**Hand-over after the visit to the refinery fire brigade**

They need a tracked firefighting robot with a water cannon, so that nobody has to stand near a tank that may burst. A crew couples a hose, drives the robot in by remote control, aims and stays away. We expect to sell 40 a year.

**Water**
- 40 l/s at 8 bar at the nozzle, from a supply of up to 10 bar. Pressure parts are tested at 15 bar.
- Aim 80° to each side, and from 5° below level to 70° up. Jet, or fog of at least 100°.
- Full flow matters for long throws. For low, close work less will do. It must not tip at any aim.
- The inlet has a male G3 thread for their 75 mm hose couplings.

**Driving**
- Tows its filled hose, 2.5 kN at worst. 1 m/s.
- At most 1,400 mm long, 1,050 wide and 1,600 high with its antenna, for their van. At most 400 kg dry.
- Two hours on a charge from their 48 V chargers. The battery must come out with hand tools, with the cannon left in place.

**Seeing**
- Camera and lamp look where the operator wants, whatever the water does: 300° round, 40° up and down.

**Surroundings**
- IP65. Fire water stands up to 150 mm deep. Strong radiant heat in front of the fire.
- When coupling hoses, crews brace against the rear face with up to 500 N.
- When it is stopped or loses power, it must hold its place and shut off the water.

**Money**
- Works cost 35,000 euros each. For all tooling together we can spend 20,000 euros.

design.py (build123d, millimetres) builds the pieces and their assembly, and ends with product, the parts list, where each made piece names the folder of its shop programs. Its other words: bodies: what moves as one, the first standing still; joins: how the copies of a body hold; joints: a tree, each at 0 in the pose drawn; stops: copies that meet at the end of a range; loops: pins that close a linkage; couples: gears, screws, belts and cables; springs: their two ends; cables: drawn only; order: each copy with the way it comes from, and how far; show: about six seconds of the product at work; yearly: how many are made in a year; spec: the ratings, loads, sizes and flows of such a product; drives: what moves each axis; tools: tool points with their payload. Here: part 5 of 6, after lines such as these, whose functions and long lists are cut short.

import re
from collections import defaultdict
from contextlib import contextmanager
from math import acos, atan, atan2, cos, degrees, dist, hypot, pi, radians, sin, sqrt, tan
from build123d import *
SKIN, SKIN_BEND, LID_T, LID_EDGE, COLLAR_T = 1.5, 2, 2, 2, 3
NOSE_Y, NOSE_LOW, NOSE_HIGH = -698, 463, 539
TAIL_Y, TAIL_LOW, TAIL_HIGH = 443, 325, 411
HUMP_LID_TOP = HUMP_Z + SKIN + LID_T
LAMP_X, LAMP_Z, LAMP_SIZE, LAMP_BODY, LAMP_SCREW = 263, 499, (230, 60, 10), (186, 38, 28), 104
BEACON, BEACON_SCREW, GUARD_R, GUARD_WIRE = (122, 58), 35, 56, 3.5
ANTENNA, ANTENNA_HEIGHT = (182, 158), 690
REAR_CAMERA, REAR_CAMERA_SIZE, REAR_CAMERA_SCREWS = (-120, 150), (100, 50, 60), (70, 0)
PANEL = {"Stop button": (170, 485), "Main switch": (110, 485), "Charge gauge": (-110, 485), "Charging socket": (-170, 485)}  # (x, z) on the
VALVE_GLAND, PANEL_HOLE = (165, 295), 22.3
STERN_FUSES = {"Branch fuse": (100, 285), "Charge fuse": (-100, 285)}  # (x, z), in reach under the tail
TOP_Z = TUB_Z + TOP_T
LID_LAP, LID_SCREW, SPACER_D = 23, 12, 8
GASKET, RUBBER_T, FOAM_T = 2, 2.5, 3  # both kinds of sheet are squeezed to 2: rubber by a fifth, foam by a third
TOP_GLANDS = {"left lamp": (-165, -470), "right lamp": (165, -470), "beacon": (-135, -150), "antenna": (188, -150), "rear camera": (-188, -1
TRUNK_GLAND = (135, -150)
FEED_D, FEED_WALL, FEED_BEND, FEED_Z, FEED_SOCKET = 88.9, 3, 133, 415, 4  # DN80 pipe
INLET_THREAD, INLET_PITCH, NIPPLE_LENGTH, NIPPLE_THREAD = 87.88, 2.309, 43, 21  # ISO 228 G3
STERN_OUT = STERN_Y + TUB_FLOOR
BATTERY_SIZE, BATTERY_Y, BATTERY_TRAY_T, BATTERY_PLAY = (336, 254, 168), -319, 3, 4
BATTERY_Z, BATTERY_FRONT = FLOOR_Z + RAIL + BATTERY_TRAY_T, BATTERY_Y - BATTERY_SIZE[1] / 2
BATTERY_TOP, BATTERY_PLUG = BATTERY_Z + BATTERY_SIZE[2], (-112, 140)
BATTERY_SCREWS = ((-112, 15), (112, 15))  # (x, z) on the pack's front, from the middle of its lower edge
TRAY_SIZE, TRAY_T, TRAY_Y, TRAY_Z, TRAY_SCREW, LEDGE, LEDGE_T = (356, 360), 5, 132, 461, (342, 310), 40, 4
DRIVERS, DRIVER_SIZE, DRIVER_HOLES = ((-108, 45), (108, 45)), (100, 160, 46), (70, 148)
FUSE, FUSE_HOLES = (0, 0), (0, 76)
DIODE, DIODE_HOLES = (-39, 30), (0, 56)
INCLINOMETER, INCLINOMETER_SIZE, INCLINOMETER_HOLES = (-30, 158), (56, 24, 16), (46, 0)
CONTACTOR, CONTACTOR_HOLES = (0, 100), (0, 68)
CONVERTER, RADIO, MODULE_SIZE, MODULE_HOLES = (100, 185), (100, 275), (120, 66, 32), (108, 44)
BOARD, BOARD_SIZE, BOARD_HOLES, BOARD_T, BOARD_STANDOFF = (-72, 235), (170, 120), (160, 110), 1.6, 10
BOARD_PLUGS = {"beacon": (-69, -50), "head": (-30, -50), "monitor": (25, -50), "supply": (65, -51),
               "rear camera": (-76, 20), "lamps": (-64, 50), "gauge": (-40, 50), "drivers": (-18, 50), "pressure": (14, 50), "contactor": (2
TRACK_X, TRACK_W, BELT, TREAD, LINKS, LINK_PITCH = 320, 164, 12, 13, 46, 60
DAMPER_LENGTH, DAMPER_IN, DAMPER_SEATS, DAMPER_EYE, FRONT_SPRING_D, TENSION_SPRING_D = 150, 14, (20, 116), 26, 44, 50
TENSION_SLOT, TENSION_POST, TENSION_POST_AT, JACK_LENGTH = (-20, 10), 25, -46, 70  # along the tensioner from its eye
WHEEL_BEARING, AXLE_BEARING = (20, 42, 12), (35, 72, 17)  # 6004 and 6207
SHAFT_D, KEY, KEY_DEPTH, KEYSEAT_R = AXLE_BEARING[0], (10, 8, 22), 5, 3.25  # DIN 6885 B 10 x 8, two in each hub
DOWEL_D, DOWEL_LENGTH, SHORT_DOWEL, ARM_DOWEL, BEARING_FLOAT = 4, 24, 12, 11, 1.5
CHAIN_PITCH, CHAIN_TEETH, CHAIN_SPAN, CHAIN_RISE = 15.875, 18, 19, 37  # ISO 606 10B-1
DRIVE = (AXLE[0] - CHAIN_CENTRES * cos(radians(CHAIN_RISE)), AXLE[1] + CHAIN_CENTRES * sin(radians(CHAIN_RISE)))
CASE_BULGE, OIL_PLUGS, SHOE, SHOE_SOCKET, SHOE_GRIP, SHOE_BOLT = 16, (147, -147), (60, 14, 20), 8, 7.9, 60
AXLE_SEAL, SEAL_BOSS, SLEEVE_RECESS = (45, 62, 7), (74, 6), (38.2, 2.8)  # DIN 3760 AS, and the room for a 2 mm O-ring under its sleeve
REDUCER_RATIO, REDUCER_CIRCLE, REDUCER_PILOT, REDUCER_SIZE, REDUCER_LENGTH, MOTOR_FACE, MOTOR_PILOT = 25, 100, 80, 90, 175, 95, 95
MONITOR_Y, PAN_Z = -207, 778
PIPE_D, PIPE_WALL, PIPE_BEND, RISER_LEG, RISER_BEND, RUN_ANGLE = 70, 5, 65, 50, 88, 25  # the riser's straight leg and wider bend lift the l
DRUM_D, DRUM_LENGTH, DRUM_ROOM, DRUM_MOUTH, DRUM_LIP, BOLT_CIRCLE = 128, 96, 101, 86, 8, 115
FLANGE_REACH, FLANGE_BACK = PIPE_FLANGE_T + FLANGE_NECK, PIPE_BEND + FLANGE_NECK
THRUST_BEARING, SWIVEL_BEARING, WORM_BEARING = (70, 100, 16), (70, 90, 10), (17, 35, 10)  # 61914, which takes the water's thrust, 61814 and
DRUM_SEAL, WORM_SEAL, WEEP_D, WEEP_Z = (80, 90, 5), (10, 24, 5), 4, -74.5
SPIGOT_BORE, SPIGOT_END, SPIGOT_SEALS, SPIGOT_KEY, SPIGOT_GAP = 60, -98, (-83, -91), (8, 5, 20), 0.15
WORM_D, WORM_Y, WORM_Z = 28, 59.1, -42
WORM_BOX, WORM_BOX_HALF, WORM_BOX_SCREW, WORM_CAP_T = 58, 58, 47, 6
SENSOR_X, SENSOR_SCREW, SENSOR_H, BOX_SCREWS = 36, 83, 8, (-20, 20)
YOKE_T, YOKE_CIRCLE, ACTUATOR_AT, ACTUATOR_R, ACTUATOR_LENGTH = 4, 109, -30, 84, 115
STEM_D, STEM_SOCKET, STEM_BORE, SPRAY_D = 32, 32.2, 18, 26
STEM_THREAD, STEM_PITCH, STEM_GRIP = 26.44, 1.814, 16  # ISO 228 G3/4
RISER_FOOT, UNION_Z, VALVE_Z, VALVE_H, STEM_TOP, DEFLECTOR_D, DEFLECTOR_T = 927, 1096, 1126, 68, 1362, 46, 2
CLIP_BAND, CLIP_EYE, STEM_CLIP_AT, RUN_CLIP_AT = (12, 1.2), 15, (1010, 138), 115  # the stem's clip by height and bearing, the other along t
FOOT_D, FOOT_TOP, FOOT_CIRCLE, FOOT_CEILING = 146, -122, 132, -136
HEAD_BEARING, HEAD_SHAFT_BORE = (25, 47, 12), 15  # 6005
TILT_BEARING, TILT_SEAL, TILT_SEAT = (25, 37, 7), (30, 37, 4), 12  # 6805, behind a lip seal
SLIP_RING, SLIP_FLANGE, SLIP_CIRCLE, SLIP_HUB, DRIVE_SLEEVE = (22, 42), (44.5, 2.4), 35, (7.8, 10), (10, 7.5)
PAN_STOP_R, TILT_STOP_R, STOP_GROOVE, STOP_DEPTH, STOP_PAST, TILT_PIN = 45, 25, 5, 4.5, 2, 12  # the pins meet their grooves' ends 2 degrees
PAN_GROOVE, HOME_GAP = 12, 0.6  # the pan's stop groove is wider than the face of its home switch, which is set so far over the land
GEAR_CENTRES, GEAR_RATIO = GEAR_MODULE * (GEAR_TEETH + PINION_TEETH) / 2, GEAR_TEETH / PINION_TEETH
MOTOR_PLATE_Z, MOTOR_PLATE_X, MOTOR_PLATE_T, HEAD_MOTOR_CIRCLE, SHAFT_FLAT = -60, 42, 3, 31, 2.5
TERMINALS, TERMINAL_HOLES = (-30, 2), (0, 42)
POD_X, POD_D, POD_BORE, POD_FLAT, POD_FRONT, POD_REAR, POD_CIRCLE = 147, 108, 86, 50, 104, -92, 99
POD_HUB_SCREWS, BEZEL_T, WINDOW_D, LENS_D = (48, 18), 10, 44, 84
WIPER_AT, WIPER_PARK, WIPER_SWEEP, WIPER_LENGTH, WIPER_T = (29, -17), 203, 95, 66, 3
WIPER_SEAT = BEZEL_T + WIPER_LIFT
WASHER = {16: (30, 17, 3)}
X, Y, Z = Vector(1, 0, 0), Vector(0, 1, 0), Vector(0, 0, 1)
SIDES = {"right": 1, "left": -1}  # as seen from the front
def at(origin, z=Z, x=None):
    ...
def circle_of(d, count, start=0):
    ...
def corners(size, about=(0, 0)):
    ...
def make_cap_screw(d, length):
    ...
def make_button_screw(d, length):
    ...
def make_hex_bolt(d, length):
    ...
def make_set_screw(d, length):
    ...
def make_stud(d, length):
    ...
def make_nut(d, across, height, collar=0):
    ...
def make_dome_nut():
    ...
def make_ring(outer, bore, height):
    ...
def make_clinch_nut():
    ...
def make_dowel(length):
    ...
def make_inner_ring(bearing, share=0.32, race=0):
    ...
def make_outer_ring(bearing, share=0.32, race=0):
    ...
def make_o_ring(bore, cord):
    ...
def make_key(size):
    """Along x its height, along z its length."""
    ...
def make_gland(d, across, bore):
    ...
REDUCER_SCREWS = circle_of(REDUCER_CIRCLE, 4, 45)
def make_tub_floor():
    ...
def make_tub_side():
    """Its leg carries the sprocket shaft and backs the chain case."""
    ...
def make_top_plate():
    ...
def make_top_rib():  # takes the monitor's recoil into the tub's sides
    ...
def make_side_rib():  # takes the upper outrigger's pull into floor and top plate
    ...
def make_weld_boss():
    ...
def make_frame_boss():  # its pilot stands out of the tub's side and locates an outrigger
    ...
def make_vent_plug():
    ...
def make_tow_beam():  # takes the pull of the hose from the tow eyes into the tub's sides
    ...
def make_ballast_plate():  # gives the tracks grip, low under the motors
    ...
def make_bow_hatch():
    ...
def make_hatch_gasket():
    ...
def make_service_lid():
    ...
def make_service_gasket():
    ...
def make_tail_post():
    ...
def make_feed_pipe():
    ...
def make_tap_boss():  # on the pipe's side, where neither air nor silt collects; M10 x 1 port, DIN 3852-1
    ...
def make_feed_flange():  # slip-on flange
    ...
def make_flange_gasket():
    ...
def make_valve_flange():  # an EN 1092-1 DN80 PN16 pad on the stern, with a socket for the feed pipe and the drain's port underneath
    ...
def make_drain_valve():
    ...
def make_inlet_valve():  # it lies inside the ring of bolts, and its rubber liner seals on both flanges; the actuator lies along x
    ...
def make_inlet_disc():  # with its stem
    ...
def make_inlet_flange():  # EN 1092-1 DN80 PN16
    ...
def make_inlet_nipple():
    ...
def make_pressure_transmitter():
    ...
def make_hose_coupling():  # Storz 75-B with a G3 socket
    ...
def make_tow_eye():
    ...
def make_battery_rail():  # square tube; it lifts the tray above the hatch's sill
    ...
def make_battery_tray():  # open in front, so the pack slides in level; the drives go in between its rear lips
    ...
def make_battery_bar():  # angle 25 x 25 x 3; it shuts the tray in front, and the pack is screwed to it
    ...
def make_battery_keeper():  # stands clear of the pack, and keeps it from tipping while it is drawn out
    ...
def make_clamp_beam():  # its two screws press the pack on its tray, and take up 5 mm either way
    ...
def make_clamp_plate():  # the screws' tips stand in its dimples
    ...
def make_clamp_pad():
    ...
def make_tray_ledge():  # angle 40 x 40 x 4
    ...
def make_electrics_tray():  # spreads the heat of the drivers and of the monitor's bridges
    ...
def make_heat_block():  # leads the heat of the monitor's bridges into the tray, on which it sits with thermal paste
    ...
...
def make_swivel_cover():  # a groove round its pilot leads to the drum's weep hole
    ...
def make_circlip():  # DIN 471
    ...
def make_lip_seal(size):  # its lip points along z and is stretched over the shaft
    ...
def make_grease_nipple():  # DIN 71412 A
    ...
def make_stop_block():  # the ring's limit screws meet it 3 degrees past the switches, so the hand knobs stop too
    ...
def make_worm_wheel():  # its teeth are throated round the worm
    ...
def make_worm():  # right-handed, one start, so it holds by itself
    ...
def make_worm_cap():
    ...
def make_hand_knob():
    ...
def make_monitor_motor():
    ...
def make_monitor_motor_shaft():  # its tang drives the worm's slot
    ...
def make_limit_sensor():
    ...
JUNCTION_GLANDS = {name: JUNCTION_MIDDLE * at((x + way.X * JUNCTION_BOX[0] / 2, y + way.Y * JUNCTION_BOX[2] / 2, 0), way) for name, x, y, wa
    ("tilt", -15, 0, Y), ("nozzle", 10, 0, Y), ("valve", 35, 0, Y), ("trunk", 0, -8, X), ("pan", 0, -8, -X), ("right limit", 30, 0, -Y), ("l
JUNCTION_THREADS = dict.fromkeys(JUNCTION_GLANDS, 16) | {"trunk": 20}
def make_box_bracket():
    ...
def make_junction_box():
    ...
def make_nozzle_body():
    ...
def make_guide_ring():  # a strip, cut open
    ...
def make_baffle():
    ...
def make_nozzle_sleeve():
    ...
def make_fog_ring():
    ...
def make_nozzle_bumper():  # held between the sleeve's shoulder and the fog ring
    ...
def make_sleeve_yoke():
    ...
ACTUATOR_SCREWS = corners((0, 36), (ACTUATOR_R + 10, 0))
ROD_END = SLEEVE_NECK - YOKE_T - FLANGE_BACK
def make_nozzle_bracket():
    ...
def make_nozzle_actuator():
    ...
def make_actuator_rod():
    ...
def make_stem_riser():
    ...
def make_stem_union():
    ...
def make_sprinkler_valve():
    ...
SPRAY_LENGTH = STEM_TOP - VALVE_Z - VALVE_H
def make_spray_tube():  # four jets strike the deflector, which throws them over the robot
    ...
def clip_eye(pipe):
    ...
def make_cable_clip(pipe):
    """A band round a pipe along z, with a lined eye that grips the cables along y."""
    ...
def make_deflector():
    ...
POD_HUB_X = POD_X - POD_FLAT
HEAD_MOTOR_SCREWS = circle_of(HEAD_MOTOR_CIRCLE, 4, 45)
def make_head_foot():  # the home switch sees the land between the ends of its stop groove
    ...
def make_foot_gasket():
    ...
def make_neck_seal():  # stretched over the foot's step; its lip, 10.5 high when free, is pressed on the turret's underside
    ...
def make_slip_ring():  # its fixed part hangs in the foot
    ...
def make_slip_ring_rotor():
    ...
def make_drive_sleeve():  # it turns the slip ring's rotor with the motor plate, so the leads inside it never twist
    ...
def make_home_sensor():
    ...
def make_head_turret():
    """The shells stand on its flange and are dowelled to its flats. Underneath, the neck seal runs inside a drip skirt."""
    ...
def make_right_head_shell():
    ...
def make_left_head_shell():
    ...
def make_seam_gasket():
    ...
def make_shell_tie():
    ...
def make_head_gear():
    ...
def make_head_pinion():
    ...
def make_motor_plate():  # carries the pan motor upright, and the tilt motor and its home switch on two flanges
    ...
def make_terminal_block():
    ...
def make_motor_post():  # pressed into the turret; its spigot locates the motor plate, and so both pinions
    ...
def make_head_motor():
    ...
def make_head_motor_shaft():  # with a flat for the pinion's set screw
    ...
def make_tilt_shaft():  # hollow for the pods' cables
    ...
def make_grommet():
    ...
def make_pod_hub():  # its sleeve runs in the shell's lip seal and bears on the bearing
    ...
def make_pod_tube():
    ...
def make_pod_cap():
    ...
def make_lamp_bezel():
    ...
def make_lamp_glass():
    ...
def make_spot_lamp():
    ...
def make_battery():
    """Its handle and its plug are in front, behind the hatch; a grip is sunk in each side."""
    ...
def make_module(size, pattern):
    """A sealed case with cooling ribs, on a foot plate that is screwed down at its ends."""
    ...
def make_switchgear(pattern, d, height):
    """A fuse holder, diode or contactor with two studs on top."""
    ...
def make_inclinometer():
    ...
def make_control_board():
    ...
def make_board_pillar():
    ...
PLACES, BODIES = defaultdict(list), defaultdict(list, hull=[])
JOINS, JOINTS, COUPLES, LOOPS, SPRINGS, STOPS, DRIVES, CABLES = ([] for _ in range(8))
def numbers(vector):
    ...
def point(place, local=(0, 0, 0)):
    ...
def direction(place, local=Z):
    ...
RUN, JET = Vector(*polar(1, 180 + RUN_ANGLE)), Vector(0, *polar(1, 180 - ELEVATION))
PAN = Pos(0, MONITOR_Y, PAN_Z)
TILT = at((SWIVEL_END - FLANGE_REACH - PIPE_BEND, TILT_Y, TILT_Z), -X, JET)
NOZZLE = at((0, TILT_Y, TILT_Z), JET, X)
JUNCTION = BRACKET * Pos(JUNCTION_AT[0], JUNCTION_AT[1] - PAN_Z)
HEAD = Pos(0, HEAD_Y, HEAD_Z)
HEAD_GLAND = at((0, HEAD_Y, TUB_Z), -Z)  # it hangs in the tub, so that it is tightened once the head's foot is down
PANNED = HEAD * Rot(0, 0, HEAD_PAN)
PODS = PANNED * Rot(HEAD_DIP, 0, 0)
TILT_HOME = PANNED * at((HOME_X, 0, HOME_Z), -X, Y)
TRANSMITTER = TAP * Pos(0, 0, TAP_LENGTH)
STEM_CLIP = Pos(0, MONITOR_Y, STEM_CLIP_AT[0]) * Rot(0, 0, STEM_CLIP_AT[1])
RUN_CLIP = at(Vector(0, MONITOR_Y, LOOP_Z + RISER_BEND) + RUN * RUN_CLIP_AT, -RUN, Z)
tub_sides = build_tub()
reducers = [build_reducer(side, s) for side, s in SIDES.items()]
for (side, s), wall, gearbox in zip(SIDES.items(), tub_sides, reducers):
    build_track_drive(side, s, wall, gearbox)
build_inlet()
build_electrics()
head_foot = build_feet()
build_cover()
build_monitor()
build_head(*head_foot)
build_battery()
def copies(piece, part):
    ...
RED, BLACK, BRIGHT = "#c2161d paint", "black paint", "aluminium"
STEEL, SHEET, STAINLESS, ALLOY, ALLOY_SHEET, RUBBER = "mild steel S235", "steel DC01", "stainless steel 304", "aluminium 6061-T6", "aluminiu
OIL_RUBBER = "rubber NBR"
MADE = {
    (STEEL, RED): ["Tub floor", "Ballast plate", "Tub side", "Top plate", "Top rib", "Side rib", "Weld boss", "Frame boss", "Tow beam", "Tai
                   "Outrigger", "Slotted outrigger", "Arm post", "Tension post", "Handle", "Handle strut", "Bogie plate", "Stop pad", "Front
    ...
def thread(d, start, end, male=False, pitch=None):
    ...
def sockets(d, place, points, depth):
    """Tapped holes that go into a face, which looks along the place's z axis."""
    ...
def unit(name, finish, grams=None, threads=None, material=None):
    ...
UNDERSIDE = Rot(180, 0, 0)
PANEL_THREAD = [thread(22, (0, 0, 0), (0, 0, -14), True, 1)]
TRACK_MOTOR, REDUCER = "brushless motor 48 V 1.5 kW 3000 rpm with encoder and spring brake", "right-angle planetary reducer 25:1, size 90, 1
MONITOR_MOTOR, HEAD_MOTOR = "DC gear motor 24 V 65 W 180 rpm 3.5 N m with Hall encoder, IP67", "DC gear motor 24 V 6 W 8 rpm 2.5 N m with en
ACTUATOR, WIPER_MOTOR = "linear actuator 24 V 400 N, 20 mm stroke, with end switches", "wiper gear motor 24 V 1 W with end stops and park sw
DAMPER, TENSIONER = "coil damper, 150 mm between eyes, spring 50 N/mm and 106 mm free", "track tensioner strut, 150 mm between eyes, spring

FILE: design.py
LIGHT_BAR, BEACON_UNIT = "flush LED light bar 24 V 18 W, IP67", "LED beacon 24 V 3 W with wire guard"
SLIP_UNIT = "capsule slip ring 22 mm with flange, 24 ways of 2 A, for video"
BUTTERFLY = "wafer butterfly valve DN80, 16 bar, with spring-return actuator 24 V 20 W, 25 N m, 0 to 10 V setpoint, IP67"
STANDARD = {"Cap screw": "ISO4762", "Button screw": "ISO7380", "Hex bolt": "ISO4017", "Set screw": "ISO4026", "Stud": "ROD", "Lock nut": "ISO10511", "Thin nut": "ISO4035", "Nut": "ISO4032", "Dome nut": "DIN1587", "Washer": "ISO7089"}
BOUGHT = {
    **{piece: unit(f"{STANDARD[kind]} {size}", "stainless steel") for piece in PLACES for kind, _, size in [piece.rpartition(" ")] if kind in STANDARD},
    **{f"Bearing {size} {ring} ring": {"bought": f"BEARING {size}"} for size in (6004, 6005, 6805) for ring in ("inner", "outer")},  # all sealed on both sides
    **{f"Bearing {size} {ring} ring": unit(f"ball bearing {size}-2RS", "steel", grams * share) for size, grams in ((6207, 290), (61814, 140), (61914, 340)) for ring, share in (("inner", 0.35), ("outer", 0.65))},
    **{f"Bearing 7003 {ring} ring": unit("angular contact ball bearing 7003-2RS", "steel", 20) for ring in ("inner", "outer")},
    "Cable gland": unit("GLAND M16", "chrome"),
    "Trunk gland": unit("cable gland M20 x 1.5 for 7 to 13 mm, IP68", "chrome", 38, [thread(20, (0, 0, 0), (0, 0, -8), True, 1.5)]),
    "Gland nut": unit("gland lock nut M20 x 1.5", "chrome", 7, [thread(20, (0, 0, 0), (0, 0, 4), pitch=1.5)]),
    "Blanking plug": unit("blanking plug for a 19 mm hole", "#a81419 rubber", 1, material="TPE"),
    "Oil plug": unit("screw plug DIN 906 M12 x 1.5", "zinc steel", 6, [thread(12, (0, 0, 0), (0, 0, -10), True, 1.5)]),
    "Clinch nut": unit("CLINCH M4", "zinc steel"),
    "Dowel": {"bought": f"ISO2338 {DOWEL_D}x{DOWEL_LENGTH}"},
    "Stop pin": {"bought": f"ISO2338 {DOWEL_D}x{TILT_PIN}"},
    "Short dowel": {"bought": f"ISO2338 {DOWEL_D}x{SHORT_DOWEL}"},
    "Breather": unit("gearbox breather M12 x 1.5 with check valve", "brass", 20, [thread(12, (0, 0, 0), (0, 0, -9), True, 1.5)]),
    "Drain valve": unit("automatic drain valve M12 x 1.5, 16 bar, opens under 0.3 bar", "stainless steel", 45, [thread(12, (0, 0, 0), (0, 0, -10), True, 1.5)], STAINLESS),
    "Seal screw M4x10": unit("button head screw M4 x 10 with an O-ring under its head", "stainless steel", 1.3, [thread(4, (0, 0, 0), (0, 0, -10), True)], STAINLESS),
    "Spacer ring": unit("spacer ring 4.3 x 8 x 2", "stainless steel", 0.6, material=STAINLESS),
    "Vent plug": unit("membrane vent plug M16 x 1.5, IP68", "black plastic", 4, [thread(16, (0, 0, 0), (0, 0, -8), True, 1.5)]),
    "Pressure transmitter": unit("pressure transmitter 0 to 16 bar, 24 V, 4 to 20 mA, M10 x 1, IP67", "stainless steel", 70, [thread(10, (0, 0, 0), (0, 0, -8), True, 1)]),
    "Inlet valve": unit(BUTTERFLY, BLACK, 4400), "Inlet valve disc": unit(BUTTERFLY, "stainless steel", 380),
    "Wiper blade": unit("wiper rubber, 45 mm", "black rubber", 1, material=RUBBER),
    "Panel nut": unit("panel nut M22 x 1", "black plastic", 4, [thread(22, (0, 0, 0), (0, 0, 5), pitch=1)]),
    "Handle plug": unit("tube plug for 27 x 2.5 tube", "black rubber", 4, material="TPE"),
    "Grommet": unit("cable grommet for a 12 mm hole", "black rubber", 1, material="rubber EPDM"),
    "Shaft key": unit("parallel key DIN 6885 B 10 x 8 x 22", "steel", 14),
    "Spigot key": unit("parallel key DIN 6885-3 B 8 x 5 x 20", "steel", 6),
    "Circlip": unit("circlip DIN 471 70 x 2.5", "blackened steel", 22),
    "Terminal block": unit("plug-in terminal block, 24 ways, 24 V 3 A", "green plastic", 12),
    "Swivel seal": unit("ORING 65x3", "black rubber", material="rubber NBR"),
    "Flange seal": unit("ORING 68x3", "black rubber", material="rubber NBR"),
    "Sleeve seal": unit("ORING 79x3", "black rubber", material="rubber NBR"),
    "Housing seal": unit("ORING 72x2", "black rubber", material=OIL_RUBBER),
    "Shaft seal": unit("ORING 35x2", "black rubber", material=OIL_RUBBER),
    "Axle seal": unit("lip seal DIN 3760 AS 45 x 62 x 7, with dust lip", "black rubber", 20, material=OIL_RUBBER),
    "End cover": unit("rubber-covered end cover 65 x 10", "black rubber", 30, material=OIL_RUBBER),
    "Neck seal": unit("V-ring seal VL-120", "black rubber", 15, material="rubber NBR"),
    "Slip ring": unit(SLIP_UNIT, "black plastic", 45), "Slip ring rotor": unit(SLIP_UNIT, "black plastic", 10),
    "Drive sleeve": unit("polyurethane tube 10 x 7.5", "black rubber", 3, material="TPU"),
    **{piece: unit(f"band clamp for a {d} mm pipe, with a rubber-lined {CLIP_EYE} mm cable eye", "stainless steel", grams) for piece, d, grams in (("Stem clip", STEM_D, 25), ("Loop clip", PIPE_D, 40))},
    **{piece: unit(f"lip seal {size[0]} x {size[1]} x {size[2]}", "black rubber", grams, material="rubber NBR") for piece, size, grams in (("Drum seal", DRUM_SEAL, 12), ("Worm seal", WORM_SEAL, 3), ("Tilt seal", TILT_SEAL, 3))},
    "Guide ring": unit("guide tape 6 x 1.5, filled PTFE, cut for an 84 bore", "#6b5a45 plastic", 6, material="PTFE") | {"flexible": True},
    "Grease nipple": unit("grease nipple DIN 71412 A M6", "zinc steel", 3, [thread(6, (0, 0, 0), (0, 0, -5), True)]),
    "Elbow": unit("butt-weld elbow 90 degrees, 70 x 5, radius 65", RED, 830, material=STAINLESS),
    "Worm wheel": unit("throated worm wheel, module 2, 45 teeth, right hand, keyed bore 70", "bronze", 680, material="phosphor bronze"),
    "Home sensor": unit("inductive proximity switch 24 V, M8 x 1, flush, range 3 mm", "chrome", 12, [thread(8, (0, 0, 0), (0, 0, 30), True, 1)]),
    "Sensor nut": unit("thin nut M8 x 1", "chrome", 3, [thread(8, (0, 0, 0), (0, 0, 4), pitch=1)]),
    "Bump stop": unit("rubber buffer ring 20 x 44 x 48, 70 Shore A", "black rubber", 68, material="rubber NR"),
    "Tow eye": unit("eye bolt DIN 580 M12", "zinc steel", 180, [thread(12, (0, 0, 0), (0, 0, -20.5), True)]),
    "Hose coupling": unit("Storz 75-B hose coupling with G3 socket", "aluminium", 650, [thread(INLET_THREAD, (0, 0, 0), (0, 0, NIPPLE_THREAD), pitch=INLET_PITCH)]),
    "Track": unit(f"rubber track {TRACK_W} x {LINK_PITCH} x {LINKS} links, flame-retardant, steel cord", "black rubber", 12000, material="rubber"),
    "Chain": unit(f"roller chain 10B-1, {2 * CHAIN_SPAN + CHAIN_TEETH} links", "blackened steel", 840),
    "Chain wheel": unit("chain sprocket 10B-1, 18 teeth, bore 35 with two keyways", "blackened steel", 600, [thread(6, (0, 27.5, 5), (0, 17.5, 5))]),
    "Drive wheel": unit("chain sprocket 10B-1, 18 teeth, bore 25 with keyway", "blackened steel", 700, [thread(6, (0, 27.5, 5), (0, 12.5, 5))]),
    "Damper body": unit(DAMPER, BLACK, 220), "Damper rod": unit(DAMPER, "chrome", 160), "Front spring": unit(DAMPER, BLACK, 240),
    "Tensioner body": unit(TENSIONER, BLACK, 230), "Tensioner rod": unit(TENSIONER, "chrome", 170), "Tension spring": unit(TENSIONER, "#c8a040 paint", 520),
    "Reducer": unit(REDUCER, "grey paint", 5000, sockets(6, Pos(), REDUCER_SCREWS, 13) + sockets(8, MOTOR_FLANGE, MOTOR_SCREWS, 16)),
    "Reducer output": unit(REDUCER, "steel", 950), "Reducer input": unit(REDUCER, "steel", 400),
    "Track motor": unit(TRACK_MOTOR, BLACK, 7600), "Track motor shaft": unit(TRACK_MOTOR, "steel", 390),
    "Battery": unit("lithium battery pack 48 V 60 Ah with protection board, thermistor, handle, 175 A plug and two M5 inserts in front", "#24466e plastic", 32000, sockets(5, at((0, -BATTERY_SIZE[1] / 2, 0), -Y, X), BATTERY_SCREWS, 10)),
    "Motor driver": unit("brushless motor driver 48 V, 40 A rated, 80 A peak, with brake output and CAN", BLACK, 800),
    "Main fuse": unit("fuse holder with 150 A fuse, 80 V", "black plastic", 150),
    **{piece: unit(f"panel fuse holder 22 mm with screw cap, IP67, and 10 x 38 fuse {amps} A, 80 V", "black plastic", 45, PANEL_THREAD) for piece, amps in (("Branch fuse", 20), ("Charge fuse", 10))},
    "Charge diode": unit("ideal diode module 100 V 25 A, with minus terminal", "black plastic", 60),
    "Inclinometer": unit("two-axis inclinometer 24 V 1 W, CAN", "black plastic", 40),
    "Contactor": unit("DC contactor 200 A 80 V, 24 V coil, with precharge", "black plastic", 450),
    "Converter": unit("DC converter 48 V to 24 V, 25 A, with remote switch input", "aluminium", 550),
    "Radio": unit("data and video radio 24 V 10 W", "grey paint", 300),
    "Board pillar": unit("hexagon pillar M3 x 10, male and female", "brass", 2, [thread(3, (0, 0, 0), (0, 0, -5), True), thread(3, (0, 0, BOARD_STANDOFF), (0, 0, BOARD_STANDOFF - 7))]),

    "Thermal pad": unit("thermal pad 36 x 24 x 2.5, soft insulating silicone, 3 W/m K, adhesive on one side", "#8c8c88 rubber", 6, material="silicone"),
    "Light bar": unit(LIGHT_BAR, "#2a2a2a paint", 420, sockets(5, UNDERSIDE, corners((2 * LAMP_SCREW, 0)), 8)), "Light bar lens": unit(LIGHT_BAR, "#dcdcd8 plastic", 35),
    "Beacon base": unit(BEACON_UNIT, BLACK, 200, sockets(4, UNDERSIDE, circle_of(2 * BEACON_SCREW, 3, -30), 10), "aluminium A380"), "Beacon lens": unit(BEACON_UNIT, "#e0202c plastic", 80), "Beacon guard": unit(BEACON_UNIT, "chrome", 120),
    "Antenna": unit("whip antenna with loading coil, M12 mount", BLACK, 130, [thread(12, (0, 0, 0), (0, 0, -12), True)]),
    "Rear camera": unit("LED work lamp 24 V 15 W with built-in camera, both 120 by 90 degrees, IP67", BLACK, 600, sockets(4, UNDERSIDE, corners(REAR_CAMERA_SCREWS), 10)),
    "Stop button": unit("emergency stop button 22 mm, two normally closed contacts, sealed front and back", "red plastic", 60, PANEL_THREAD),
    "Main switch": unit("key switch 22 mm, 60 V 10 A, sealed front and back", "black plastic", 60, PANEL_THREAD),
    "Charging socket": unit("capped charging socket 22 mm, 60 V 15 A, sealed front and back", "black plastic", 50, PANEL_THREAD),
    "Charge gauge": unit("battery gauge 22 mm, 24 V 1 W, CAN, sealed front and back", "black plastic", 30, PANEL_THREAD),
    "Monitor motor": unit(MONITOR_MOTOR, BLACK, 1400), "Monitor motor shaft": unit(MONITOR_MOTOR, "steel", 33),
    "Hand knob": unit("star knob 44 mm, bore 10", "black plastic", 35, [thread(5, (10, 0, 6), (5, 0, 6))]),
    "Limit sensor": unit("inductive proximity switch 24 V, block type, sensing face on top, range 4 mm, IP67", "black plastic", 20),
    "Tilt home sensor": unit("inductive proximity switch 24 V, block type, sensing face at the end, range 2.5 mm, IP67", "black plastic", 20),
    "Junction box": unit("sealed junction box 100 x 64 x 50 with terminals", "#8c8c88 paint", 380, sockets(5, Pos(), corners((70, 0)), 8) + [thread(JUNCTION_THREADS[name], point(p), point(p, -Z * 6), pitch=1.5) for name, p in JUNCTION_GLANDS.items()]),
    "Nozzle actuator": unit(ACTUATOR, BLACK, 620, sockets(5, UNDERSIDE, ACTUATOR_SCREWS, 10)), "Nozzle actuator rod": unit(ACTUATOR, "stainless steel", 50, sockets(6, Pos(0, 0, ROD_END), [(0, 0)], 12)),
    "Stem union": unit("hexagon lock nut G3/4", RED, 150, [thread(STEM_THREAD, (0, 0, 0), (0, 0, VALVE_Z - UNION_Z), pitch=STEM_PITCH)], STAINLESS),
    "Sprinkler valve": unit("solenoid valve G3/4, 24 V 8 W, 16 bar", BLACK, 700, [thread(STEM_THREAD, (0, 0, z), (0, 0, z + way * (STEM_GRIP + 1)), pitch=STEM_PITCH) for z, way in ((0, 1), (VALVE_H, -1))]),
    "Head motor": unit(HEAD_MOTOR, "steel", 230, sockets(3, Pos(), HEAD_MOTOR_SCREWS, 6)), "Head motor shaft": unit(HEAD_MOTOR, "steel", 9),
    "Zoom camera": unit("zoom camera module 24 V 5 W, RS-485", "#15202c plastic", 280),
    "Camera window": unit("toughened glass disc 44 x 6", "clear", 23, material="glass"),
    "Lamp glass": unit("toughened glass disc 92 x 6", "clear", 100, material="glass"),
    "Spot lamp": unit("LED spot module 24 V 15 W with three reflectors", "#d8d8cc paint", 260),
    "Wiper motor": unit(WIPER_MOTOR, "steel", 30, [thread(8, (0, 0, -3), (0, 0, BEZEL_T), True)]), "Wiper motor shaft": unit(WIPER_MOTOR, "steel", 3, [thread(3, (0, 0, WIPER_SEAT + WIPER_T + 5), (0, 0, WIPER_SEAT + WIPER_T - 0.6), True)]),
}
PIECES = {**{piece: {"folder": piece.lower().replace(" ", "_"), "material": material, "finish": finish} for (material, finish), pieces in MADE.items() for piece in pieces}, **BOUGHT}
PIECES["Swivel drum"]["threads"] = [thread(6, (*p, -DRUM_LENGTH), (*p, 10 - DRUM_LENGTH)) for p in FLANGE_SCREWS]
PIECES["Inlet nipple"]["threads"] = [thread(INLET_THREAD, (0, 0, NIPPLE_LENGTH), (0, 0, NIPPLE_LENGTH - NIPPLE_THREAD), True, INLET_PITCH)]
PIECES["Stem riser"]["threads"] = [thread(STEM_THREAD, (0, 0, VALVE_Z + STEM_GRIP - RISER_FOOT), (0, 0, UNION_Z + 4 - RISER_FOOT), True, STEM_PITCH)]
PIECES["Spray tube"]["threads"] = [thread(STEM_THREAD, (0, 0, -STEM_GRIP), (0, 0, -4), True, STEM_PITCH), thread(8, (0, 0, SPRAY_LENGTH + 10), (0, 0, SPRAY_LENGTH + 2), True)]


# ======== Cables ========

def cable(d, finish, *stations):
    """Stations are (body, point, direction), or lists of them."""
    stations = [s for entry in stations for s in (entry if isinstance(entry, list) else [entry])]
    through = []
    for k, (body, here, way) in enumerate(stations):
        if way is None:
            way = (Vector(stations[k + 1][1]) - Vector(here)).normalized() + (Vector(here) - Vector(stations[k - 1][1])).normalized()
        through.append([body, numbers(here), numbers(Vector(way).normalized())])
    CABLES.append({"d": d, "finish": finish, "through": through})


def via(x, y, z, way=None, body="hull", place=Pos()):
    return body, point(place, (x, y, z)), None if way is None else direction(place, way)


def leave(gland):
    """Out through a cable gland."""
    return [via(0, 0, z, Z, place=gland) for z in (-10, 27)]


def enter(gland):
    return [via(0, 0, z, -Z, place=gland) for z in (27, -10)]


def plug(name, way=1, off=0):
    return via(BOARD_PLUGS[name][0] + off, BOARD_PLUGS[name][1], BOARD_T + 8, way * Z, place=Pos(*BOARD, TRAY_TOP + BOARD_STANDOFF))


def battery(off):
    """A pole of the pack's plug."""
    return via(BATTERY_PLUG[0] + off, BATTERY_FRONT - 13, BATTERY_Z + BATTERY_PLUG[1], Z)


def up_through(gland):
    return leave(Pos(*TOP_GLANDS[gland], TOP_Z))


def through_stern(x, z):
    return leave(at((x, STERN_OUT, z), Y))


def to_panel(device):
    x, z = PANEL[device]
    return [*through_stern(x, z), via(x, TAIL_Y + SKIN - 36, z, Y)]


def fuse_lead(fuse, off):
    """From the tray's rear edge down to one pole of a fuse holder in the stern."""
    x, z = STERN_FUSES[fuse]
    return [via(x + off, 338, 425, -Z), via(x + off, 300, z + 75), via(x + off, 284, z + 30, -Z), via(x + off, STERN_OUT - 36, z, Y)]


def backward(stations):
    return [(body, here, way and [-v for v in way]) for body, here, way in stations[::-1]]


def through_clip(clip, pipe, seat):
    """Seat is the cable's place in the eye."""
    return [via(clip_eye(pipe) + seat[0], way * CLIP_BAND[0] / 2, seat[1], Y, "monitor pan", clip) for way in (-1, 1)]


def box_gland(name):
    return JUNCTION * JUNCTION_GLANDS[name]


def wire_power():
    cable(10, PLUS, battery(13), via(-92, -425, 452), via(-72, -300, 466), via(-66, -150, 484), via(-30, -75, 497), via(0, -19, 499, Y))
    cable(10, PLUS, via(0, 19, 499, Y), via(0, 50, 514, (0, 1, 1.2)), via(0, 81, 529, Y))
    cable(10, MINUS, battery(-13), via(-120, -425, 452), via(-96, -300, 466), via(-88, -120, 482), via(-90, -22, 492, Y))
    cable(8, MINUS, via(-72, -22, 478, -Y), via(-40, -68, 475), via(50, -70, 478), via(90, -22, 492, Y))
    for s in SIDES.values():
        x, phases, encoder = s * (REDUCER_X + MOTOR_AXIS), *(DRIVE[0] - MOTOR_FACE - along for along in MOTOR_PLUGS)
        cable(8, PLUS, via(s * 4, 115, 529, s * X), via(s * 65, 108, 542), via(s * 85, 104, 512, -Z))
        for off in (-8, 0, 8):
            cable(7, MINUS, via(s * 120 + off, -22, 488, -Y), via(s * 116 + off, phases - 22, 445, -Z), via(x + off, phases, DRIVE[1] + 56, -Z))
        cable(6, MINUS, via(s * 145, -22, 488, -Y), via(s * 135, encoder, 440, -Z), via(x, encoder, DRIVE[1] + 56, -Z))
    cable(6, PLUS, via(4, 15, 499, X), via(36, 48, 496), via(40, 115, 490), via(22, 185, 475, Y), via(22, 290, 475, Y), fuse_lead("Branch fuse", -4))
    cable(5, PLUS, backward(fuse_lead("Branch fuse", 4)), via(32, 290, 475, -Y), via(32, 170, 475, -Y), via(50, 134, 484), via(70, 152, 488, Y))
    cable(5, PLUS, via(-4, 15, 499, -X), via(DIODE[0] + 4, 15, 499, -X))
    cable(5, MINUS, via(DIODE[0], 9, 487, -Y), via(DIODE[0], -24, 490, -Y), via(-60, -45, 491, -X), via(-81, -22, 492, Y))
    cable(5, MINUS, via(100, 112, 488, Y), via(100, 152, 488, Y))
    cable(8, MINUS, via(53, 185, 492, -X), via(18, 185, 514), plug("supply", -1))
    cable(8, MINUS, via(DIODE[0], 49, 499, Y), via(-44, 105, 503), via(-75, 141, 492), via(-145, 143, 482), via(-166, 180, 485, Y), via(-164, 290, 485, Y), fuse_lead("Charge fuse", 4))
    cable(8, MINUS, backward(fuse_lead("Charge fuse", -4))[:3], via(-148, 296, 425), via(-160, 324, 440), via(-168, 328, 470), to_panel("Charging socket"))


def wire_controls():
    cable(5, MINUS, via(110, 218, 488, Y), via(110, 253, 510), via(110, 305, 510), to_panel("Main switch"))
    cable(5, MINUS, via(26, 108, 478, X), via(63, 134, 478), via(145, 136, 480), via(170, 165, 485, Y), to_panel("Stop button"))
    cable(5, MINUS, plug("gauge"), via(-111, 305, 507), to_panel("Charge gauge"))
    cable(4, MINUS, plug("contactor"), via(-36, 255, 516), via(-17, 163, 511), via(-45, 124, 488), via(-26, 108, 480, X))
    cable(5, MINUS, plug("drivers"), via(-77, 255, 516), via(-77, 160, 512), via(-77, 112, 492, -Y))
    cable(5, MINUS, via(-58, 63, 485, X), via(58, 63, 485, X))
    cable(6, MINUS, plug("radio"), via(5, 285, 508), via(53, 285, 486, X))
    cable(5, MINUS, plug("pressure"), via(-45, 310, 512), via(30, 342, 484), via(125, 325, 440), via(135, 250, FEED_Z, -Y), via(135, 20, FEED_Z, -Y), via(0, 0, 40, -Z, place=TRANSMITTER))
    cable(4, MINUS, plug("gauge", 1, 3), via(-100, 255, 518), via(-60, 170, 512), via(*INCLINOMETER, TRAY_TOP + INCLINOMETER_SIZE[2], -Z))
    cable(5, MINUS, plug("inlet"), via(-10, 308, 514), via(60, 330, 492), via(150, 330, 440), via(163, 322, 340), through_stern(*VALVE_GLAND), via(180, 408, 315), via(190, 411, FEED_Z - 50, Z))
    cable(5, MINUS, via(130, 242, 488, -Y), via(147, 211, 515), via(188, 120, 520), via(188, -94, 503, -Y), via(188, -135, 515), up_through("antenna"), via(188, -125, 612), via(186, -20, 618), via(183, 125, 665), via(*ANTENNA, HUMP_LID_TOP - 12, Z))
    cable(5, MINUS, plug("beacon"), via(-136, 155, 524), via(-135, -25, 522), via(-135, -94, 503, -Y), via(-135, -135, 515), up_through("beacon"), via(-130, -125, 612), via(-60, -30, 618), via(95, 45, 690), via(*BEACON, HUMP_LID_TOP, Z))
    cable(6, MINUS, plug("rear camera"), via(-172, 215, 515), via(-188, 120, 520), via(-188, -94, 503, -Y), via(-188, -135, 515), up_through("rear camera"), via(-188, -125, 612), via(-186, -20, 618), via(-170, 100, 665), via(*REAR_CAMERA, HUMP_LID_TOP, Z))
    for s, off, tub_way in ((-1, -3, [via(-142, 150, 515)]), (1, 3, [via(-50, 274, 557), via(164, 130, 530)])):
        cable(5, MINUS, plug("lamps", 1, off), via(-135 + off, 264, 524), tub_way, via(s * 166, -30, 520), via(s * 166, -94, 500, -Y), via(s * 166, -320, 500, -Y), via(s * 165, -435, 508),
              up_through("right lamp" if s > 0 else "left lamp"), via(s * 190, -495, 614), via(s * 245, -560, 565), via(s * LAMP_X, NOSE_Y - SKIN + LAMP_BODY[2], LAMP_Z, -Y))


def wire_head():
    pan, tilt = ({"body": body, "place": place} for body, place in (("head pan", PANNED), ("head tilt", PODS)))
    block = lambda y, way=Z: via(TERMINALS[0], TERMINALS[1] + y, MOTOR_PLATE_Z + 14, way, **pan)
    cable(9, MINUS, plug("head"), via(-100, 150, 530), via(-104, -25, 526), via(-106, -94, 503, -Y), via(-100, -320, 503, -Y), via(-25, -490, 484), enter(HEAD_GLAND),
          via(0, 0, FOOT_CEILING - SLIP_RING[1], Z, place=HEAD))
    cable(5, MINUS, via(0, 0, FOOT_CEILING + SLIP_HUB[1], Z, **pan), via(0, 0, MOTOR_PLATE_Z - 3, Z, **pan), via(TERMINALS[0] + 7, TERMINALS[1], MOTOR_PLATE_Z + 12, -X, **pan))
    cable(3.5, MINUS, block(12), via(-36, 25, 1, **pan), via(-21, 32, 31, **pan), via(0, GEAR_CENTRES, MOTOR_PLATE_Z + 72, -Z, **pan))
    cable(3.5, MINUS, block(-12), via(-48, -25, -19, **pan), via(-44, -37, -6, **pan), via(MOTOR_PLATE_X - 72, -GEAR_CENTRES, 0, X, **pan))
    cable(3, MINUS, block(-8), via(-27, -18, -33, **pan), via(-10, -52, -42, **pan), via(0, -58, -62, -Z, **pan), via(0, -PAN_STOP_R, FOOT_TOP + HOME_GAP + 30, -Z, **pan))
    cable(3, MINUS, block(8), via(-42, 20, -32, **pan), via(-58, 20, -34, **pan), via(6, 0, SENSOR_H / 2, -X, "head pan", TILT_HOME))
    for s, end in ((-1, via(-POD_X + 24, -30, 0, -X - Y, **tilt)), (1, via(POD_X, 60 - POD_FRONT, 0, -Y, **tilt))):
        cable(4, MINUS, block(4 * s), via(-17, 3 * s, -30, **pan), via(-s, 2.2 * s, -12, Z, "head tilt", PANNED), via(13 * s, 0, 4, s * X, **tilt), via(s * (POD_HUB_X + 6), 0, 0, s * X, **tilt), end)
    pod = {"body": "head tilt", "place": PODS * at((-POD_X, 0, 0), -Y, X)}
    cable(3, MINUS, via(8, -8, POD_FRONT - 108, -Z, **pod), via(21, -15, POD_FRONT - 122, **pod), via(34, -23, POD_FRONT - 104, Z, **pod), via(*WIPER_AT, POD_FRONT - 50, Z, **pod))


def wire_monitor():
    pan, tilt = {"body": "monitor pan"}, {"body": "monitor tilt", "place": TILT}
    actuator = {"body": "monitor tilt", "place": NOZZLE * Pos(0, 0, FLANGE_BACK) * Rot(0, 0, ACTUATOR_AT)}
    entry, sensor_tail = (WORM_BOX_HALF + 30, WORM_Y - 41, WORM_Z), (SENSOR_X, SENSOR_SCREW + 4.5, WORM_BOX_TOP + SENSOR_H / 2)
    cable(12, MINUS, plug("monitor"), via(-10, 182, 532), via(85, 160, 535), via(135, 90, 530), via(135, -25, 522), via(135, -94, 503, -Y), via(135, -135, 515), leave(Pos(*TRUNK_GLAND, TOP_Z)), via(135, -118, 628), via(140, -8, 611), via(146, 25, 659), via(150, -15, 699),
          leave(HUMP_FRONT), via(180, -145, 746), via(169, -129, 798), enter(box_gland("trunk")))
    # Between box and stem clip a standing bow gives the pan its slack, and beyond the loop's clip a hanging one gives the tilt its own.
    clips = lambda *seat: [*through_clip(STEM_CLIP, STEM_D, seat), via(-102 - seat[0] / 2, -217 + seat[0] / 4, 991 + seat[1], (-4, -5, -1), **pan), *through_clip(RUN_CLIP, PIPE_D, (seat[1], -seat[0]))]
    cable(7, GREY, leave(box_gland("tilt")), via(22, -92, 985), via(20, -128, 1035), clips(2.5, -2.9), via(-95, -342, 955, **pan), via(-118, -424, 938, **pan), via(88, -100, WORM_Z, Y, **tilt), via(*entry, Y, **tilt))
    cable(6, GREY, leave(box_gland("nozzle")), via(44, -94, 985), via(32, -134, 1035), clips(-4.1, -1), via(-72, -342, 962, **pan), via(-44, -428, 943, **pan), via(ACTUATOR_R + 6, -95, 25, Y, **actuator), via(ACTUATOR_R + 6, -42, 25, Y, **actuator))
    cable(7, GREY, leave(box_gland("pan")), via(-110, -100, 790), via(-150, -150, 785), via(-133, -221, 760), via(-100, -222, 740), via(-entry[0], *entry[1:], Y, place=PAN))
    cable(5, GREY, leave(box_gland("valve")), via(66, -97, 988), via(42, -140, 1042), clips(1.2, 4.2)[:2], via(-48, -224, 1042, **pan), via(60, 0, -11, Z, place=at((0, MONITOR_Y, VALVE_Z), Z, RUN), **pan))
    for side, s in SIDES.items():
        way = [via(66, -96, 716), via(86, -110, 732), via(76, -122, 764)] if s > 0 else [via(8, -95, 714), via(-48, -104, 727), via(-68, -114, 762)]
        cable(5, GREY, leave(box_gland(f"{side} limit")), way, via(s * (SENSOR_X + 6), SENSOR_SCREW, sensor_tail[2], -s * X, place=PAN))
        # The tilt limits share the tilt motor's cable, and are joined to it in the motor's terminal cap
        cable(3.5, GREY, via(s * sensor_tail[0], *sensor_tail[1:], Y, **tilt), via(s * SENSOR_X + 7, 104, -9, **tilt), via(60, 113, -15, **tilt), via(entry[0] + 4 * s, WORM_Y + 28, WORM_Z, -Y, **tilt))


PLUS, MINUS, GREY = "red rubber", "black rubber", "#cdc9c0 plastic"
TRAY_TOP = TRAY_Z + TRAY_T
for wire in (wire_power, wire_controls, wire_head, wire_monitor):
    wire()

if __name__ == "__main__":
    assembly = Compound(children=[
        *copies("Tub floor", make_tub_floor()),  # Tub floor
        *copies("Tub side", make_tub_side()),  # Tub side
        *copies("Tow beam", make_tow_beam()),  # Tow beam
        *copies("Ballast plate", make_ballast_plate()),  # Ballast plate
        *copies("Weld boss", make_weld_boss()),  # Weld boss
        *copies("Frame boss", make_frame_boss()),  # Frame boss
        *copies("Side rib", make_side_rib()),  # Side rib
        *copies("Battery rail", make_battery_rail()),  # Battery rail
        *copies("Battery tray", make_battery_tray()),  # Battery tray
        *copies("Battery keeper", make_battery_keeper()),  # Battery keeper
        *copies("Clamp beam", make_clamp_beam()),  # Clamp beam
        *copies("Tray ledge", make_tray_ledge()),  # Tray ledge
        *copies("Feed pipe", make_feed_pipe()),  # Feed pipe
        *copies("Valve flange", make_valve_flange()),  # Valve flange
        *copies("Tap boss", make_tap_boss()),  # Tap boss
        *copies("Drain valve", make_drain_valve()),  # Drain valve
        *copies("Inlet valve", make_inlet_valve()),  # Inlet valve
        *copies("Inlet valve disc", make_inlet_disc()),  # Inlet valve disc
        *copies("Inlet flange", make_inlet_flange()),  # Inlet flange
        *copies("Washer M16", make_ring(*WASHER[16])),  # Washer M16
        *copies("Hex bolt M16x90", make_hex_bolt(16, 90)),  # Hex bolt M16x90
        *copies("Inlet nipple", make_inlet_nipple()),  # Inlet nipple
        *copies("Tail post", make_tail_post()),  # Tail post
        *copies("Top plate", make_top_plate()),  # Top plate
        *copies("Top rib", make_top_rib()),  # Top rib
        *copies("Feed flange", make_feed_flange()),  # Feed flange
        *copies("Tow eye", make_tow_eye()),  # Tow eye
        *copies("Cable gland", make_gland(16, 19, 10)),  # Cable gland
        *copies("Trunk gland", make_gland(20, 24, 13)),  # Trunk gland
        *copies("Vent plug", make_vent_plug()),  # Vent plug
        *copies("Pressure transmitter", make_pressure_transmitter()),  # Pressure transmitter
        *copies("Branch fuse", make_panel_device(26, 30)),  # Branch fuse
        *copies("Charge fuse", make_panel_device(26, 30)),  # Charge fuse
        *copies("Reducer", make_reducer()),  # Reducer
        *copies("Reducer output", make_reducer_output()),  # Reducer output
        *copies("Reducer input", make_reducer_input()),  # Reducer input
        *copies("Reducer gasket", make_reducer_gasket()),  # Reducer gasket
        *copies("Button screw M6x16", make_button_screw(6, 16)),  # Button screw M6x16
        *copies("Track motor", make_track_motor()),  # Track motor
        *copies("Track motor shaft", make_motor_shaft()),  # Track motor shaft
        *copies("Hex bolt M8x25", make_hex_bolt(8, 25)),  # Hex bolt M8x25
        *copies("Button screw M8x16", make_button_screw(8, 16)),  # Button screw M8x16
        *copies("Dowel", make_dowel(DOWEL_LENGTH)),  # Dowel
        *copies("Bearing housing", make_bearing_housing()),  # Bearing housing
        *copies("Housing seal", make_o_ring(72, 2)),  # Housing seal
        *copies("End cover", make_end_cover()),  # End cover
        *copies("Outer housing", make_outer_housing()),  # Outer housing
        *copies("Bearing 6207 outer ring", make_outer_ring(AXLE_BEARING, race=2)),  # Bearing 6207 outer ring
        *copies("Bearing 6207 inner ring", make_inner_ring(AXLE_BEARING, race=2)),  # Bearing 6207 inner ring
        *copies("Cap screw M5x25", make_cap_screw(5, 25)),  # Cap screw M5x25
        *copies("Sprocket shaft", make_sprocket_shaft()),  # Sprocket shaft
        *copies("End washer", make_end_washer()),  # End washer
        *copies("Hex bolt M12x25", make_hex_bolt(12, 25)),  # Hex bolt M12x25
        *copies("Shaft key", make_key(KEY)),  # Shaft key
        *copies("Chain wheel", make_chain_wheel()),  # Chain wheel
        *copies("Drive wheel", make_drive_wheel()),  # Drive wheel
        *copies("Set screw M6x10", make_set_screw(6, 10)),  # Set screw M6x10
        *copies("Chain", make_chain()),  # Chain
        *copies("Case gasket", make_case_gasket()),  # Case gasket
        *copies("Chain case", make_chain_case()),  # Chain case
        *copies("Short dowel", make_dowel(SHORT_DOWEL)),  # Short dowel
        *copies("Axle seal", make_lip_seal(AXLE_SEAL)),  # Axle seal
        *copies("Breather", make_breather()),  # Breather
        *copies("Hex bolt M8x60", make_hex_bolt(8, SHOE_BOLT)),  # Hex bolt M8x60
        *copies("Nut M8", make_nut(8, 13, 6.8)),  # Nut M8
        *copies("Chain shoe", make_chain_shoe()),  # Chain shoe
        *copies("Oil plug", make_set_screw(12, 10)),  # Oil plug
        *copies("Cap screw M5x35", make_cap_screw(5, 35)),  # Cap screw M5x35
        *copies("Frame plate", make_frame_plate()),  # Frame plate
        *copies("Outrigger", make_outrigger()),  # Outrigger
        *copies("Slotted outrigger", make_slotted_outrigger()),  # Slotted outrigger
        *copies("Arm post", make_arm_post()),  # Arm post
        *copies("Tension post", make_tension_post()),  # Tension post
        *copies("Hex bolt M12x70", make_hex_bolt(12, JACK_LENGTH)),  # Hex bolt M12x70
        *copies("Handle strut", make_handle_strut()),  # Handle strut
        *copies("Handle", make_handle()),  # Handle
        *copies("Handle plug", make_handle_plug()),  # Handle plug
        *copies("Pivot sleeve", make_pivot_sleeve()),  # Pivot sleeve
        *copies("Bump stop", make_bump_stop()),  # Bump stop
        *copies("Hex bolt M12x90", make_hex_bolt(12, 90)),  # Hex bolt M12x90
        *copies("Lock nut M12", make_nut(12, 18, 10.8, 3.6)),  # Lock nut M12
        *copies("Bogie plate", make_bogie_plate()),  # Bogie plate
        *copies("Stop pad", make_stop_pad()),  # Stop pad
        *copies("Pivot boss", make_pivot_boss()),  # Pivot boss
        *copies("Wheel hub", make_wheel_hub()),  # Wheel hub
        *copies("Pivot bush", make_pivot_bush()),  # Pivot bush
        *copies("Bearing 6004 outer ring", make_outer_ring(WHEEL_BEARING)),  # Bearing 6004 outer ring
        *copies("Bearing 6004 inner ring", make_inner_ring(WHEEL_BEARING)),  # Bearing 6004 inner ring
        *copies("Wheel axle", make_wheel_axle()),  # Wheel axle
        *copies("Wheel spacer", make_wheel_spacer()),  # Wheel spacer
        *copies("Road wheel", make_road_wheel()),  # Road wheel
        *copies("Wheel washer", make_wheel_washer()),  # Wheel washer
        *copies("Hex bolt M8x20", make_hex_bolt(8, 20)),  # Hex bolt M8x20
        *copies("Front rocker", make_front_rocker()),  # Front rocker
        *copies("Damper body", make_damper_body(FRONT_SPRING_D)),  # Damper body
        *copies("Damper rod", make_damper_rod(FRONT_SPRING_D)),  # Damper rod
        *copies("Front spring", make_damper_spring(FRONT_SPRING_D)),  # Front spring
        *copies("Hex bolt M10x40", make_hex_bolt(10, 40)),  # Hex bolt M10x40
        *copies("Lock nut M10", make_nut(10, 16, 8.4, 3)),  # Lock nut M10
        *copies("Damper spacer", make_damper_spacer()),  # Damper spacer
        *copies("Idler", make_idler()),  # Idler
        *copies("Hex bolt M10x85", make_hex_bolt(10, 85)),  # Hex bolt M10x85
        *copies("Tension arm", make_tension_arm()),  # Tension arm
        *copies("Tensioner body", make_damper_body(TENSION_SPRING_D)),  # Tensioner body
        *copies("Tensioner rod", make_damper_rod(TENSION_SPRING_D)),  # Tensioner rod
        *copies("Tension spring", make_damper_spring(TENSION_SPRING_D)),  # Tension spring
        *copies("Top roller", make_top_roller()),  # Top roller
        *copies("Hex bolt M16x170", make_hex_bolt(16, 170)),  # Hex bolt M16x170
        *copies("Short spacer", make_short_spacer()),  # Short spacer
        *copies("Seal sleeve", make_seal_sleeve()),  # Seal sleeve
        *copies("Shaft seal", make_o_ring(35, 2)),  # Shaft seal
        *copies("Sprocket disc", make_sprocket_disc()),  # Sprocket disc
        *copies("Long spacer", make_long_spacer()),  # Long spacer
        *copies("Sprocket", make_sprocket()),  # Sprocket
        *copies("Rear arm", make_rear_arm()),  # Rear arm
        *copies("Track", make_track()),  # Track
        *copies("Battery", make_battery()),  # Battery
        *copies("Clamp plate", make_clamp_plate()),  # Clamp plate
        *copies("Clamp pad", make_clamp_pad()),  # Clamp pad
        *copies("Nut M10", make_nut(10, 16, 8.4)),  # Nut M10
        *copies("Battery bar", make_battery_bar()),  # Battery bar
        *copies("Cap screw M5x8", make_cap_screw(5, 8)),  # Cap screw M5x8
        *copies("Electrics tray", make_electrics_tray()),  # Electrics tray
        *copies("Heat block", make_heat_block()),  # Heat block
        *copies("Thermal pad", make_thermal_pad()),  # Thermal pad
        *copies("Motor driver", make_module(DRIVER_SIZE, DRIVER_HOLES)),  # Motor driver
        *copies("Main fuse", make_switchgear(FUSE_HOLES, 30, 26)),  # Main fuse
        *copies("Charge diode", make_switchgear(DIODE_HOLES, 18, 26)),  # Charge diode
        *copies("Inclinometer", make_inclinometer()),  # Inclinometer
        *copies("Contactor", make_switchgear(CONTACTOR_HOLES, 52, 56)),  # Contactor
        *copies("Converter", make_module(MODULE_SIZE, MODULE_HOLES)),  # Converter
        *copies("Radio", make_module(MODULE_SIZE, MODULE_HOLES)),  # Radio
        *copies("Button screw M4x8", make_button_screw(4, 8)),  # Button screw M4x8
        *copies("Board pillar", make_board_pillar()),  # Board pillar
        *copies("Control board", make_control_board()),  # Control board
        *copies("Cap screw M3x8", make_cap_screw(3, 8)),  # Cap screw M3x8
        *copies("Button screw M4x10", make_button_screw(4, 10)),  # Button screw M4x10
        *copies("Flange gasket", make_flange_gasket()),  # Flange gasket

        *copies("Monitor neck", make_monitor_neck()),  # Monitor neck
        *copies("Pipe flange", make_pipe_flange()),  # Pipe flange
        *copies("Hex bolt M16x60", make_hex_bolt(16, 60)),  # Hex bolt M16x60
        *copies("Foot gasket", make_foot_gasket()),  # Foot gasket
        *copies("Head foot", make_head_foot()),  # Head foot
        *copies("Slip ring", make_slip_ring()),  # Slip ring
        *copies("Slip ring rotor", make_slip_ring_rotor()),  # Slip ring rotor
        *copies("Cap screw M6x20", make_cap_screw(6, 20)),  # Cap screw M6x20
        *copies("Hatch gasket", make_hatch_gasket()),  # Hatch gasket
        *copies("Spacer ring", make_ring(SPACER_D, 4.3, GASKET)),  # Spacer ring
        *copies("Bow hatch", make_bow_hatch()),  # Bow hatch
        *copies("Seal screw M4x10", make_button_screw(4, 10)),  # Seal screw M4x10
        *copies("Service gasket", make_service_gasket()),  # Service gasket
        *copies("Service lid", make_service_lid()),  # Service lid
        *copies("Deck frame", make_deck_frame()),  # Deck frame
        *copies("Clinch nut", make_clinch_nut()),  # Clinch nut
        *copies("Right cover side", make_right_cover_side()),  # Right cover side
        *copies("Left cover side", make_left_cover_side()),  # Left cover side
        *copies("Nose panel", make_nose_panel()),  # Nose panel
        *copies("Tail slope", make_tail_slope()),  # Tail slope
        *copies("Tail strip", make_tail_strip()),  # Tail strip
        *copies("Tail plate", make_tail_plate()),  # Tail plate
        *copies("Cover beam", make_cover_beam()),  # Cover beam
        *copies("Hump", make_hump()),  # Hump
        *copies("Blanking plug", make_blanking_plug()),  # Blanking plug
        *copies("Light bar", make_light_bar()),  # Light bar
        *copies("Light bar lens", make_light_bar_lens()),  # Light bar lens
        *copies("Button screw M5x8", make_button_screw(5, 8)),  # Button screw M5x8
        *copies("Gland nut", make_nut(20, 24, 4)),  # Gland nut
        *copies("Stop button", make_panel_device(40, 34)),  # Stop button
        *copies("Panel nut", make_nut(22, 27, 5)),  # Panel nut
        *copies("Main switch", make_panel_device(22, 20)),  # Main switch
        *copies("Charge gauge", make_panel_device(29, 10)),  # Charge gauge
        *copies("Charging socket", make_panel_device(34, 22)),  # Charging socket
        *copies("Hose coupling", make_hose_coupling()),  # Hose coupling
        *copies("Deck lid", make_deck_lid()),  # Deck lid
        *copies("Tail hatch", make_tail_hatch()),  # Tail hatch
        *copies("Hump lid", make_hump_lid()),  # Hump lid
        *copies("Beacon base", make_beacon_base()),  # Beacon base
        *copies("Beacon lens", make_beacon_lens()),  # Beacon lens
        *copies("Beacon guard", make_beacon_guard()),  # Beacon guard
        *copies("Antenna", make_antenna()),  # Antenna
        *copies("Rear camera", make_rear_camera()),  # Rear camera
        *copies("Thin nut M12", make_nut(12, 18, 6)),  # Thin nut M12
        *copies("Button screw M4x6", make_button_screw(4, 6)),  # Button screw M4x6
        *copies("Deck collar", make_deck_collar()),  # Deck collar
        *copies("Flange seal", make_o_ring(68, 3)),  # Flange seal
        *copies("Swivel drum", make_swivel_drum()),  # Swivel drum
        *copies("Bearing 61914 outer ring", make_outer_ring(THRUST_BEARING, 0.4)),  # Bearing 61914 outer ring
        *copies("Bearing 61914 inner ring", make_inner_ring(THRUST_BEARING, 0.4)),  # Bearing 61914 inner ring
        *copies("Drum seal", make_lip_seal(DRUM_SEAL)),  # Drum seal
        *copies("Bearing 61814 outer ring", make_outer_ring(SWIVEL_BEARING, 0.45)),  # Bearing 61814 outer ring
        *copies("Bearing 61814 inner ring", make_inner_ring(SWIVEL_BEARING, 0.45)),  # Bearing 61814 inner ring
        *copies("Spigot", make_spigot()),  # Spigot
        *copies("Spigot key", make_key(SPIGOT_KEY)),  # Spigot key
        *copies("Worm wheel", make_worm_wheel()),  # Worm wheel
        *copies("Circlip", make_circlip()),  # Circlip
        *copies("Swivel seal", make_o_ring(65, 3)),  # Swivel seal
        *copies("Swivel cover", make_swivel_cover()),  # Swivel cover
        *copies("Stud M6x35", make_stud(6, 35)),  # Stud M6x35
        *copies("Worm", make_worm()),  # Worm
        *copies("Bearing 7003 outer ring", make_outer_ring(WORM_BEARING)),  # Bearing 7003 outer ring
        *copies("Bearing 7003 inner ring", make_inner_ring(WORM_BEARING)),  # Bearing 7003 inner ring
        *copies("Monitor motor", make_monitor_motor()),  # Monitor motor
        *copies("Monitor motor shaft", make_monitor_motor_shaft()),  # Monitor motor shaft
        *copies("Worm cap", make_worm_cap()),  # Worm cap
        *copies("Worm seal", make_lip_seal(WORM_SEAL)),  # Worm seal
        *copies("Cap screw M4x12", make_cap_screw(4, 12)),  # Cap screw M4x12
        *copies("Hand knob", make_hand_knob()),  # Hand knob
        *copies("Set screw M5x5", make_set_screw(5, 5)),  # Set screw M5x5
        *copies("Limit sensor", make_limit_sensor()),  # Limit sensor
        *copies("Cap screw M3x12", make_cap_screw(3, 12)),  # Cap screw M3x12
        *copies("Stop block", make_stop_block()),  # Stop block
        *copies("Grease nipple", make_grease_nipple()),  # Grease nipple
        *copies("Nut M6", make_nut(6, 10, 5.2)),  # Nut M6
        *copies("Junction box", make_junction_box()),  # Junction box
        *copies("Box bracket", make_box_bracket()),  # Box bracket
        *copies("Button screw M5x10", make_button_screw(5, 10)),  # Button screw M5x10
        *copies("Riser bend", make_riser_bend()),  # Riser bend
        *copies("Elbow", make_elbow()),  # Elbow
        *copies("Stem riser", make_stem_riser()),  # Stem riser
        *copies("Stem clip", make_cable_clip(STEM_D)),  # Stem clip
        *copies("Loop clip", make_cable_clip(PIPE_D)),  # Loop clip
        *copies("Hex bolt M6x20", make_hex_bolt(6, 20)),  # Hex bolt M6x20
        *copies("Cap screw M6x16", make_cap_screw(6, 16)),  # Cap screw M6x16
        *copies("Cap screw M6x12", make_cap_screw(6, 12)),  # Cap screw M6x12
        *copies("Nozzle body", make_nozzle_body()),  # Nozzle body
        *copies("Sleeve seal", make_o_ring(79, 3)),  # Sleeve seal
        *copies("Guide ring", make_guide_ring()),  # Guide ring
        *copies("Baffle", make_baffle()),  # Baffle
        *copies("Cap screw M10x140", make_cap_screw(10, 140)),  # Cap screw M10x140
        *copies("Nozzle sleeve", make_nozzle_sleeve()),  # Nozzle sleeve
        *copies("Nozzle bumper", make_nozzle_bumper()),  # Nozzle bumper
        *copies("Fog ring", make_fog_ring()),  # Fog ring
        *copies("Sleeve yoke", make_sleeve_yoke()),  # Sleeve yoke
        *copies("Nozzle bracket", make_nozzle_bracket()),  # Nozzle bracket
        *copies("Nozzle actuator", make_nozzle_actuator()),  # Nozzle actuator
        *copies("Nozzle actuator rod", make_actuator_rod()),  # Nozzle actuator rod
        *copies("Hex bolt M6x25", make_hex_bolt(6, 25)),  # Hex bolt M6x25
        *copies("Stem union", make_stem_union()),  # Stem union
        *copies("Sprinkler valve", make_sprinkler_valve()),  # Sprinkler valve
        *copies("Spray tube", make_spray_tube()),  # Spray tube
        *copies("Deflector", make_deflector()),  # Deflector
        *copies("Dome nut M8", make_dome_nut()),  # Dome nut M8
        *copies("Neck seal", make_neck_seal()),  # Neck seal
        *copies("Head turret", make_head_turret()),  # Head turret
        *copies("Home sensor", make_home_sensor()),  # Home sensor
        *copies("Tilt home sensor", make_limit_sensor()),  # Tilt home sensor
        *copies("Sensor nut", make_nut(8, 13, 4)),  # Sensor nut
        *copies("Bearing 6005 outer ring", make_outer_ring(HEAD_BEARING)),  # Bearing 6005 outer ring
        *copies("Bearing 6005 inner ring", make_inner_ring(HEAD_BEARING)),  # Bearing 6005 inner ring
        *copies("Head gear", make_head_gear()),  # Head gear
        *copies("Set screw M5x8", make_set_screw(5, 8)),  # Set screw M5x8
        *copies("Motor post", make_motor_post()),  # Motor post
        *copies("Motor plate", make_motor_plate()),  # Motor plate
        *copies("Drive sleeve", make_drive_sleeve()),  # Drive sleeve
        *copies("Terminal block", make_terminal_block()),  # Terminal block
        *copies("Head motor", make_head_motor()),  # Head motor
        *copies("Head motor shaft", make_head_motor_shaft()),  # Head motor shaft
        *copies("Head pinion", make_head_pinion()),  # Head pinion
        *copies("Set screw M4x6", make_set_screw(4, 6)),  # Set screw M4x6
        *copies("Right head shell", make_right_head_shell()),  # Right head shell
        *copies("Bearing 6805 outer ring", make_outer_ring(TILT_BEARING)),  # Bearing 6805 outer ring
        *copies("Bearing 6805 inner ring", make_inner_ring(TILT_BEARING)),  # Bearing 6805 inner ring
        *copies("Tilt seal", make_lip_seal(TILT_SEAL)),  # Tilt seal
        *copies("Stop pin", make_dowel(TILT_PIN)),  # Stop pin
        *copies("Seam gasket", make_seam_gasket()),  # Seam gasket
        *copies("Tilt shaft", make_tilt_shaft()),  # Tilt shaft
        *copies("Grommet", make_grommet()),  # Grommet
        *copies("Shell tie", make_shell_tie()),  # Shell tie
        *copies("Button screw M5x20", make_button_screw(5, 20)),  # Button screw M5x20
        *copies("Left head shell", make_left_head_shell()),  # Left head shell
        *copies("Pod tube", make_pod_tube()),  # Pod tube
        *copies("Pod hub", make_pod_hub()),  # Pod hub
        *copies("Pod cap", make_pod_cap()),  # Pod cap
        *copies("Button screw M4x12", make_button_screw(4, 12)),  # Button screw M4x12
        *copies("Spot lamp", make_spot_lamp()),  # Spot lamp
        *copies("Lamp bezel", make_lamp_bezel()),  # Lamp bezel
        *copies("Lamp glass", make_lamp_glass()),  # Lamp glass
        *copies("Set screw M4x10", make_set_screw(4, 10)),  # Set screw M4x10
        *copies("Set screw M5x20", make_set_screw(5, 20)),  # Set screw M5x20
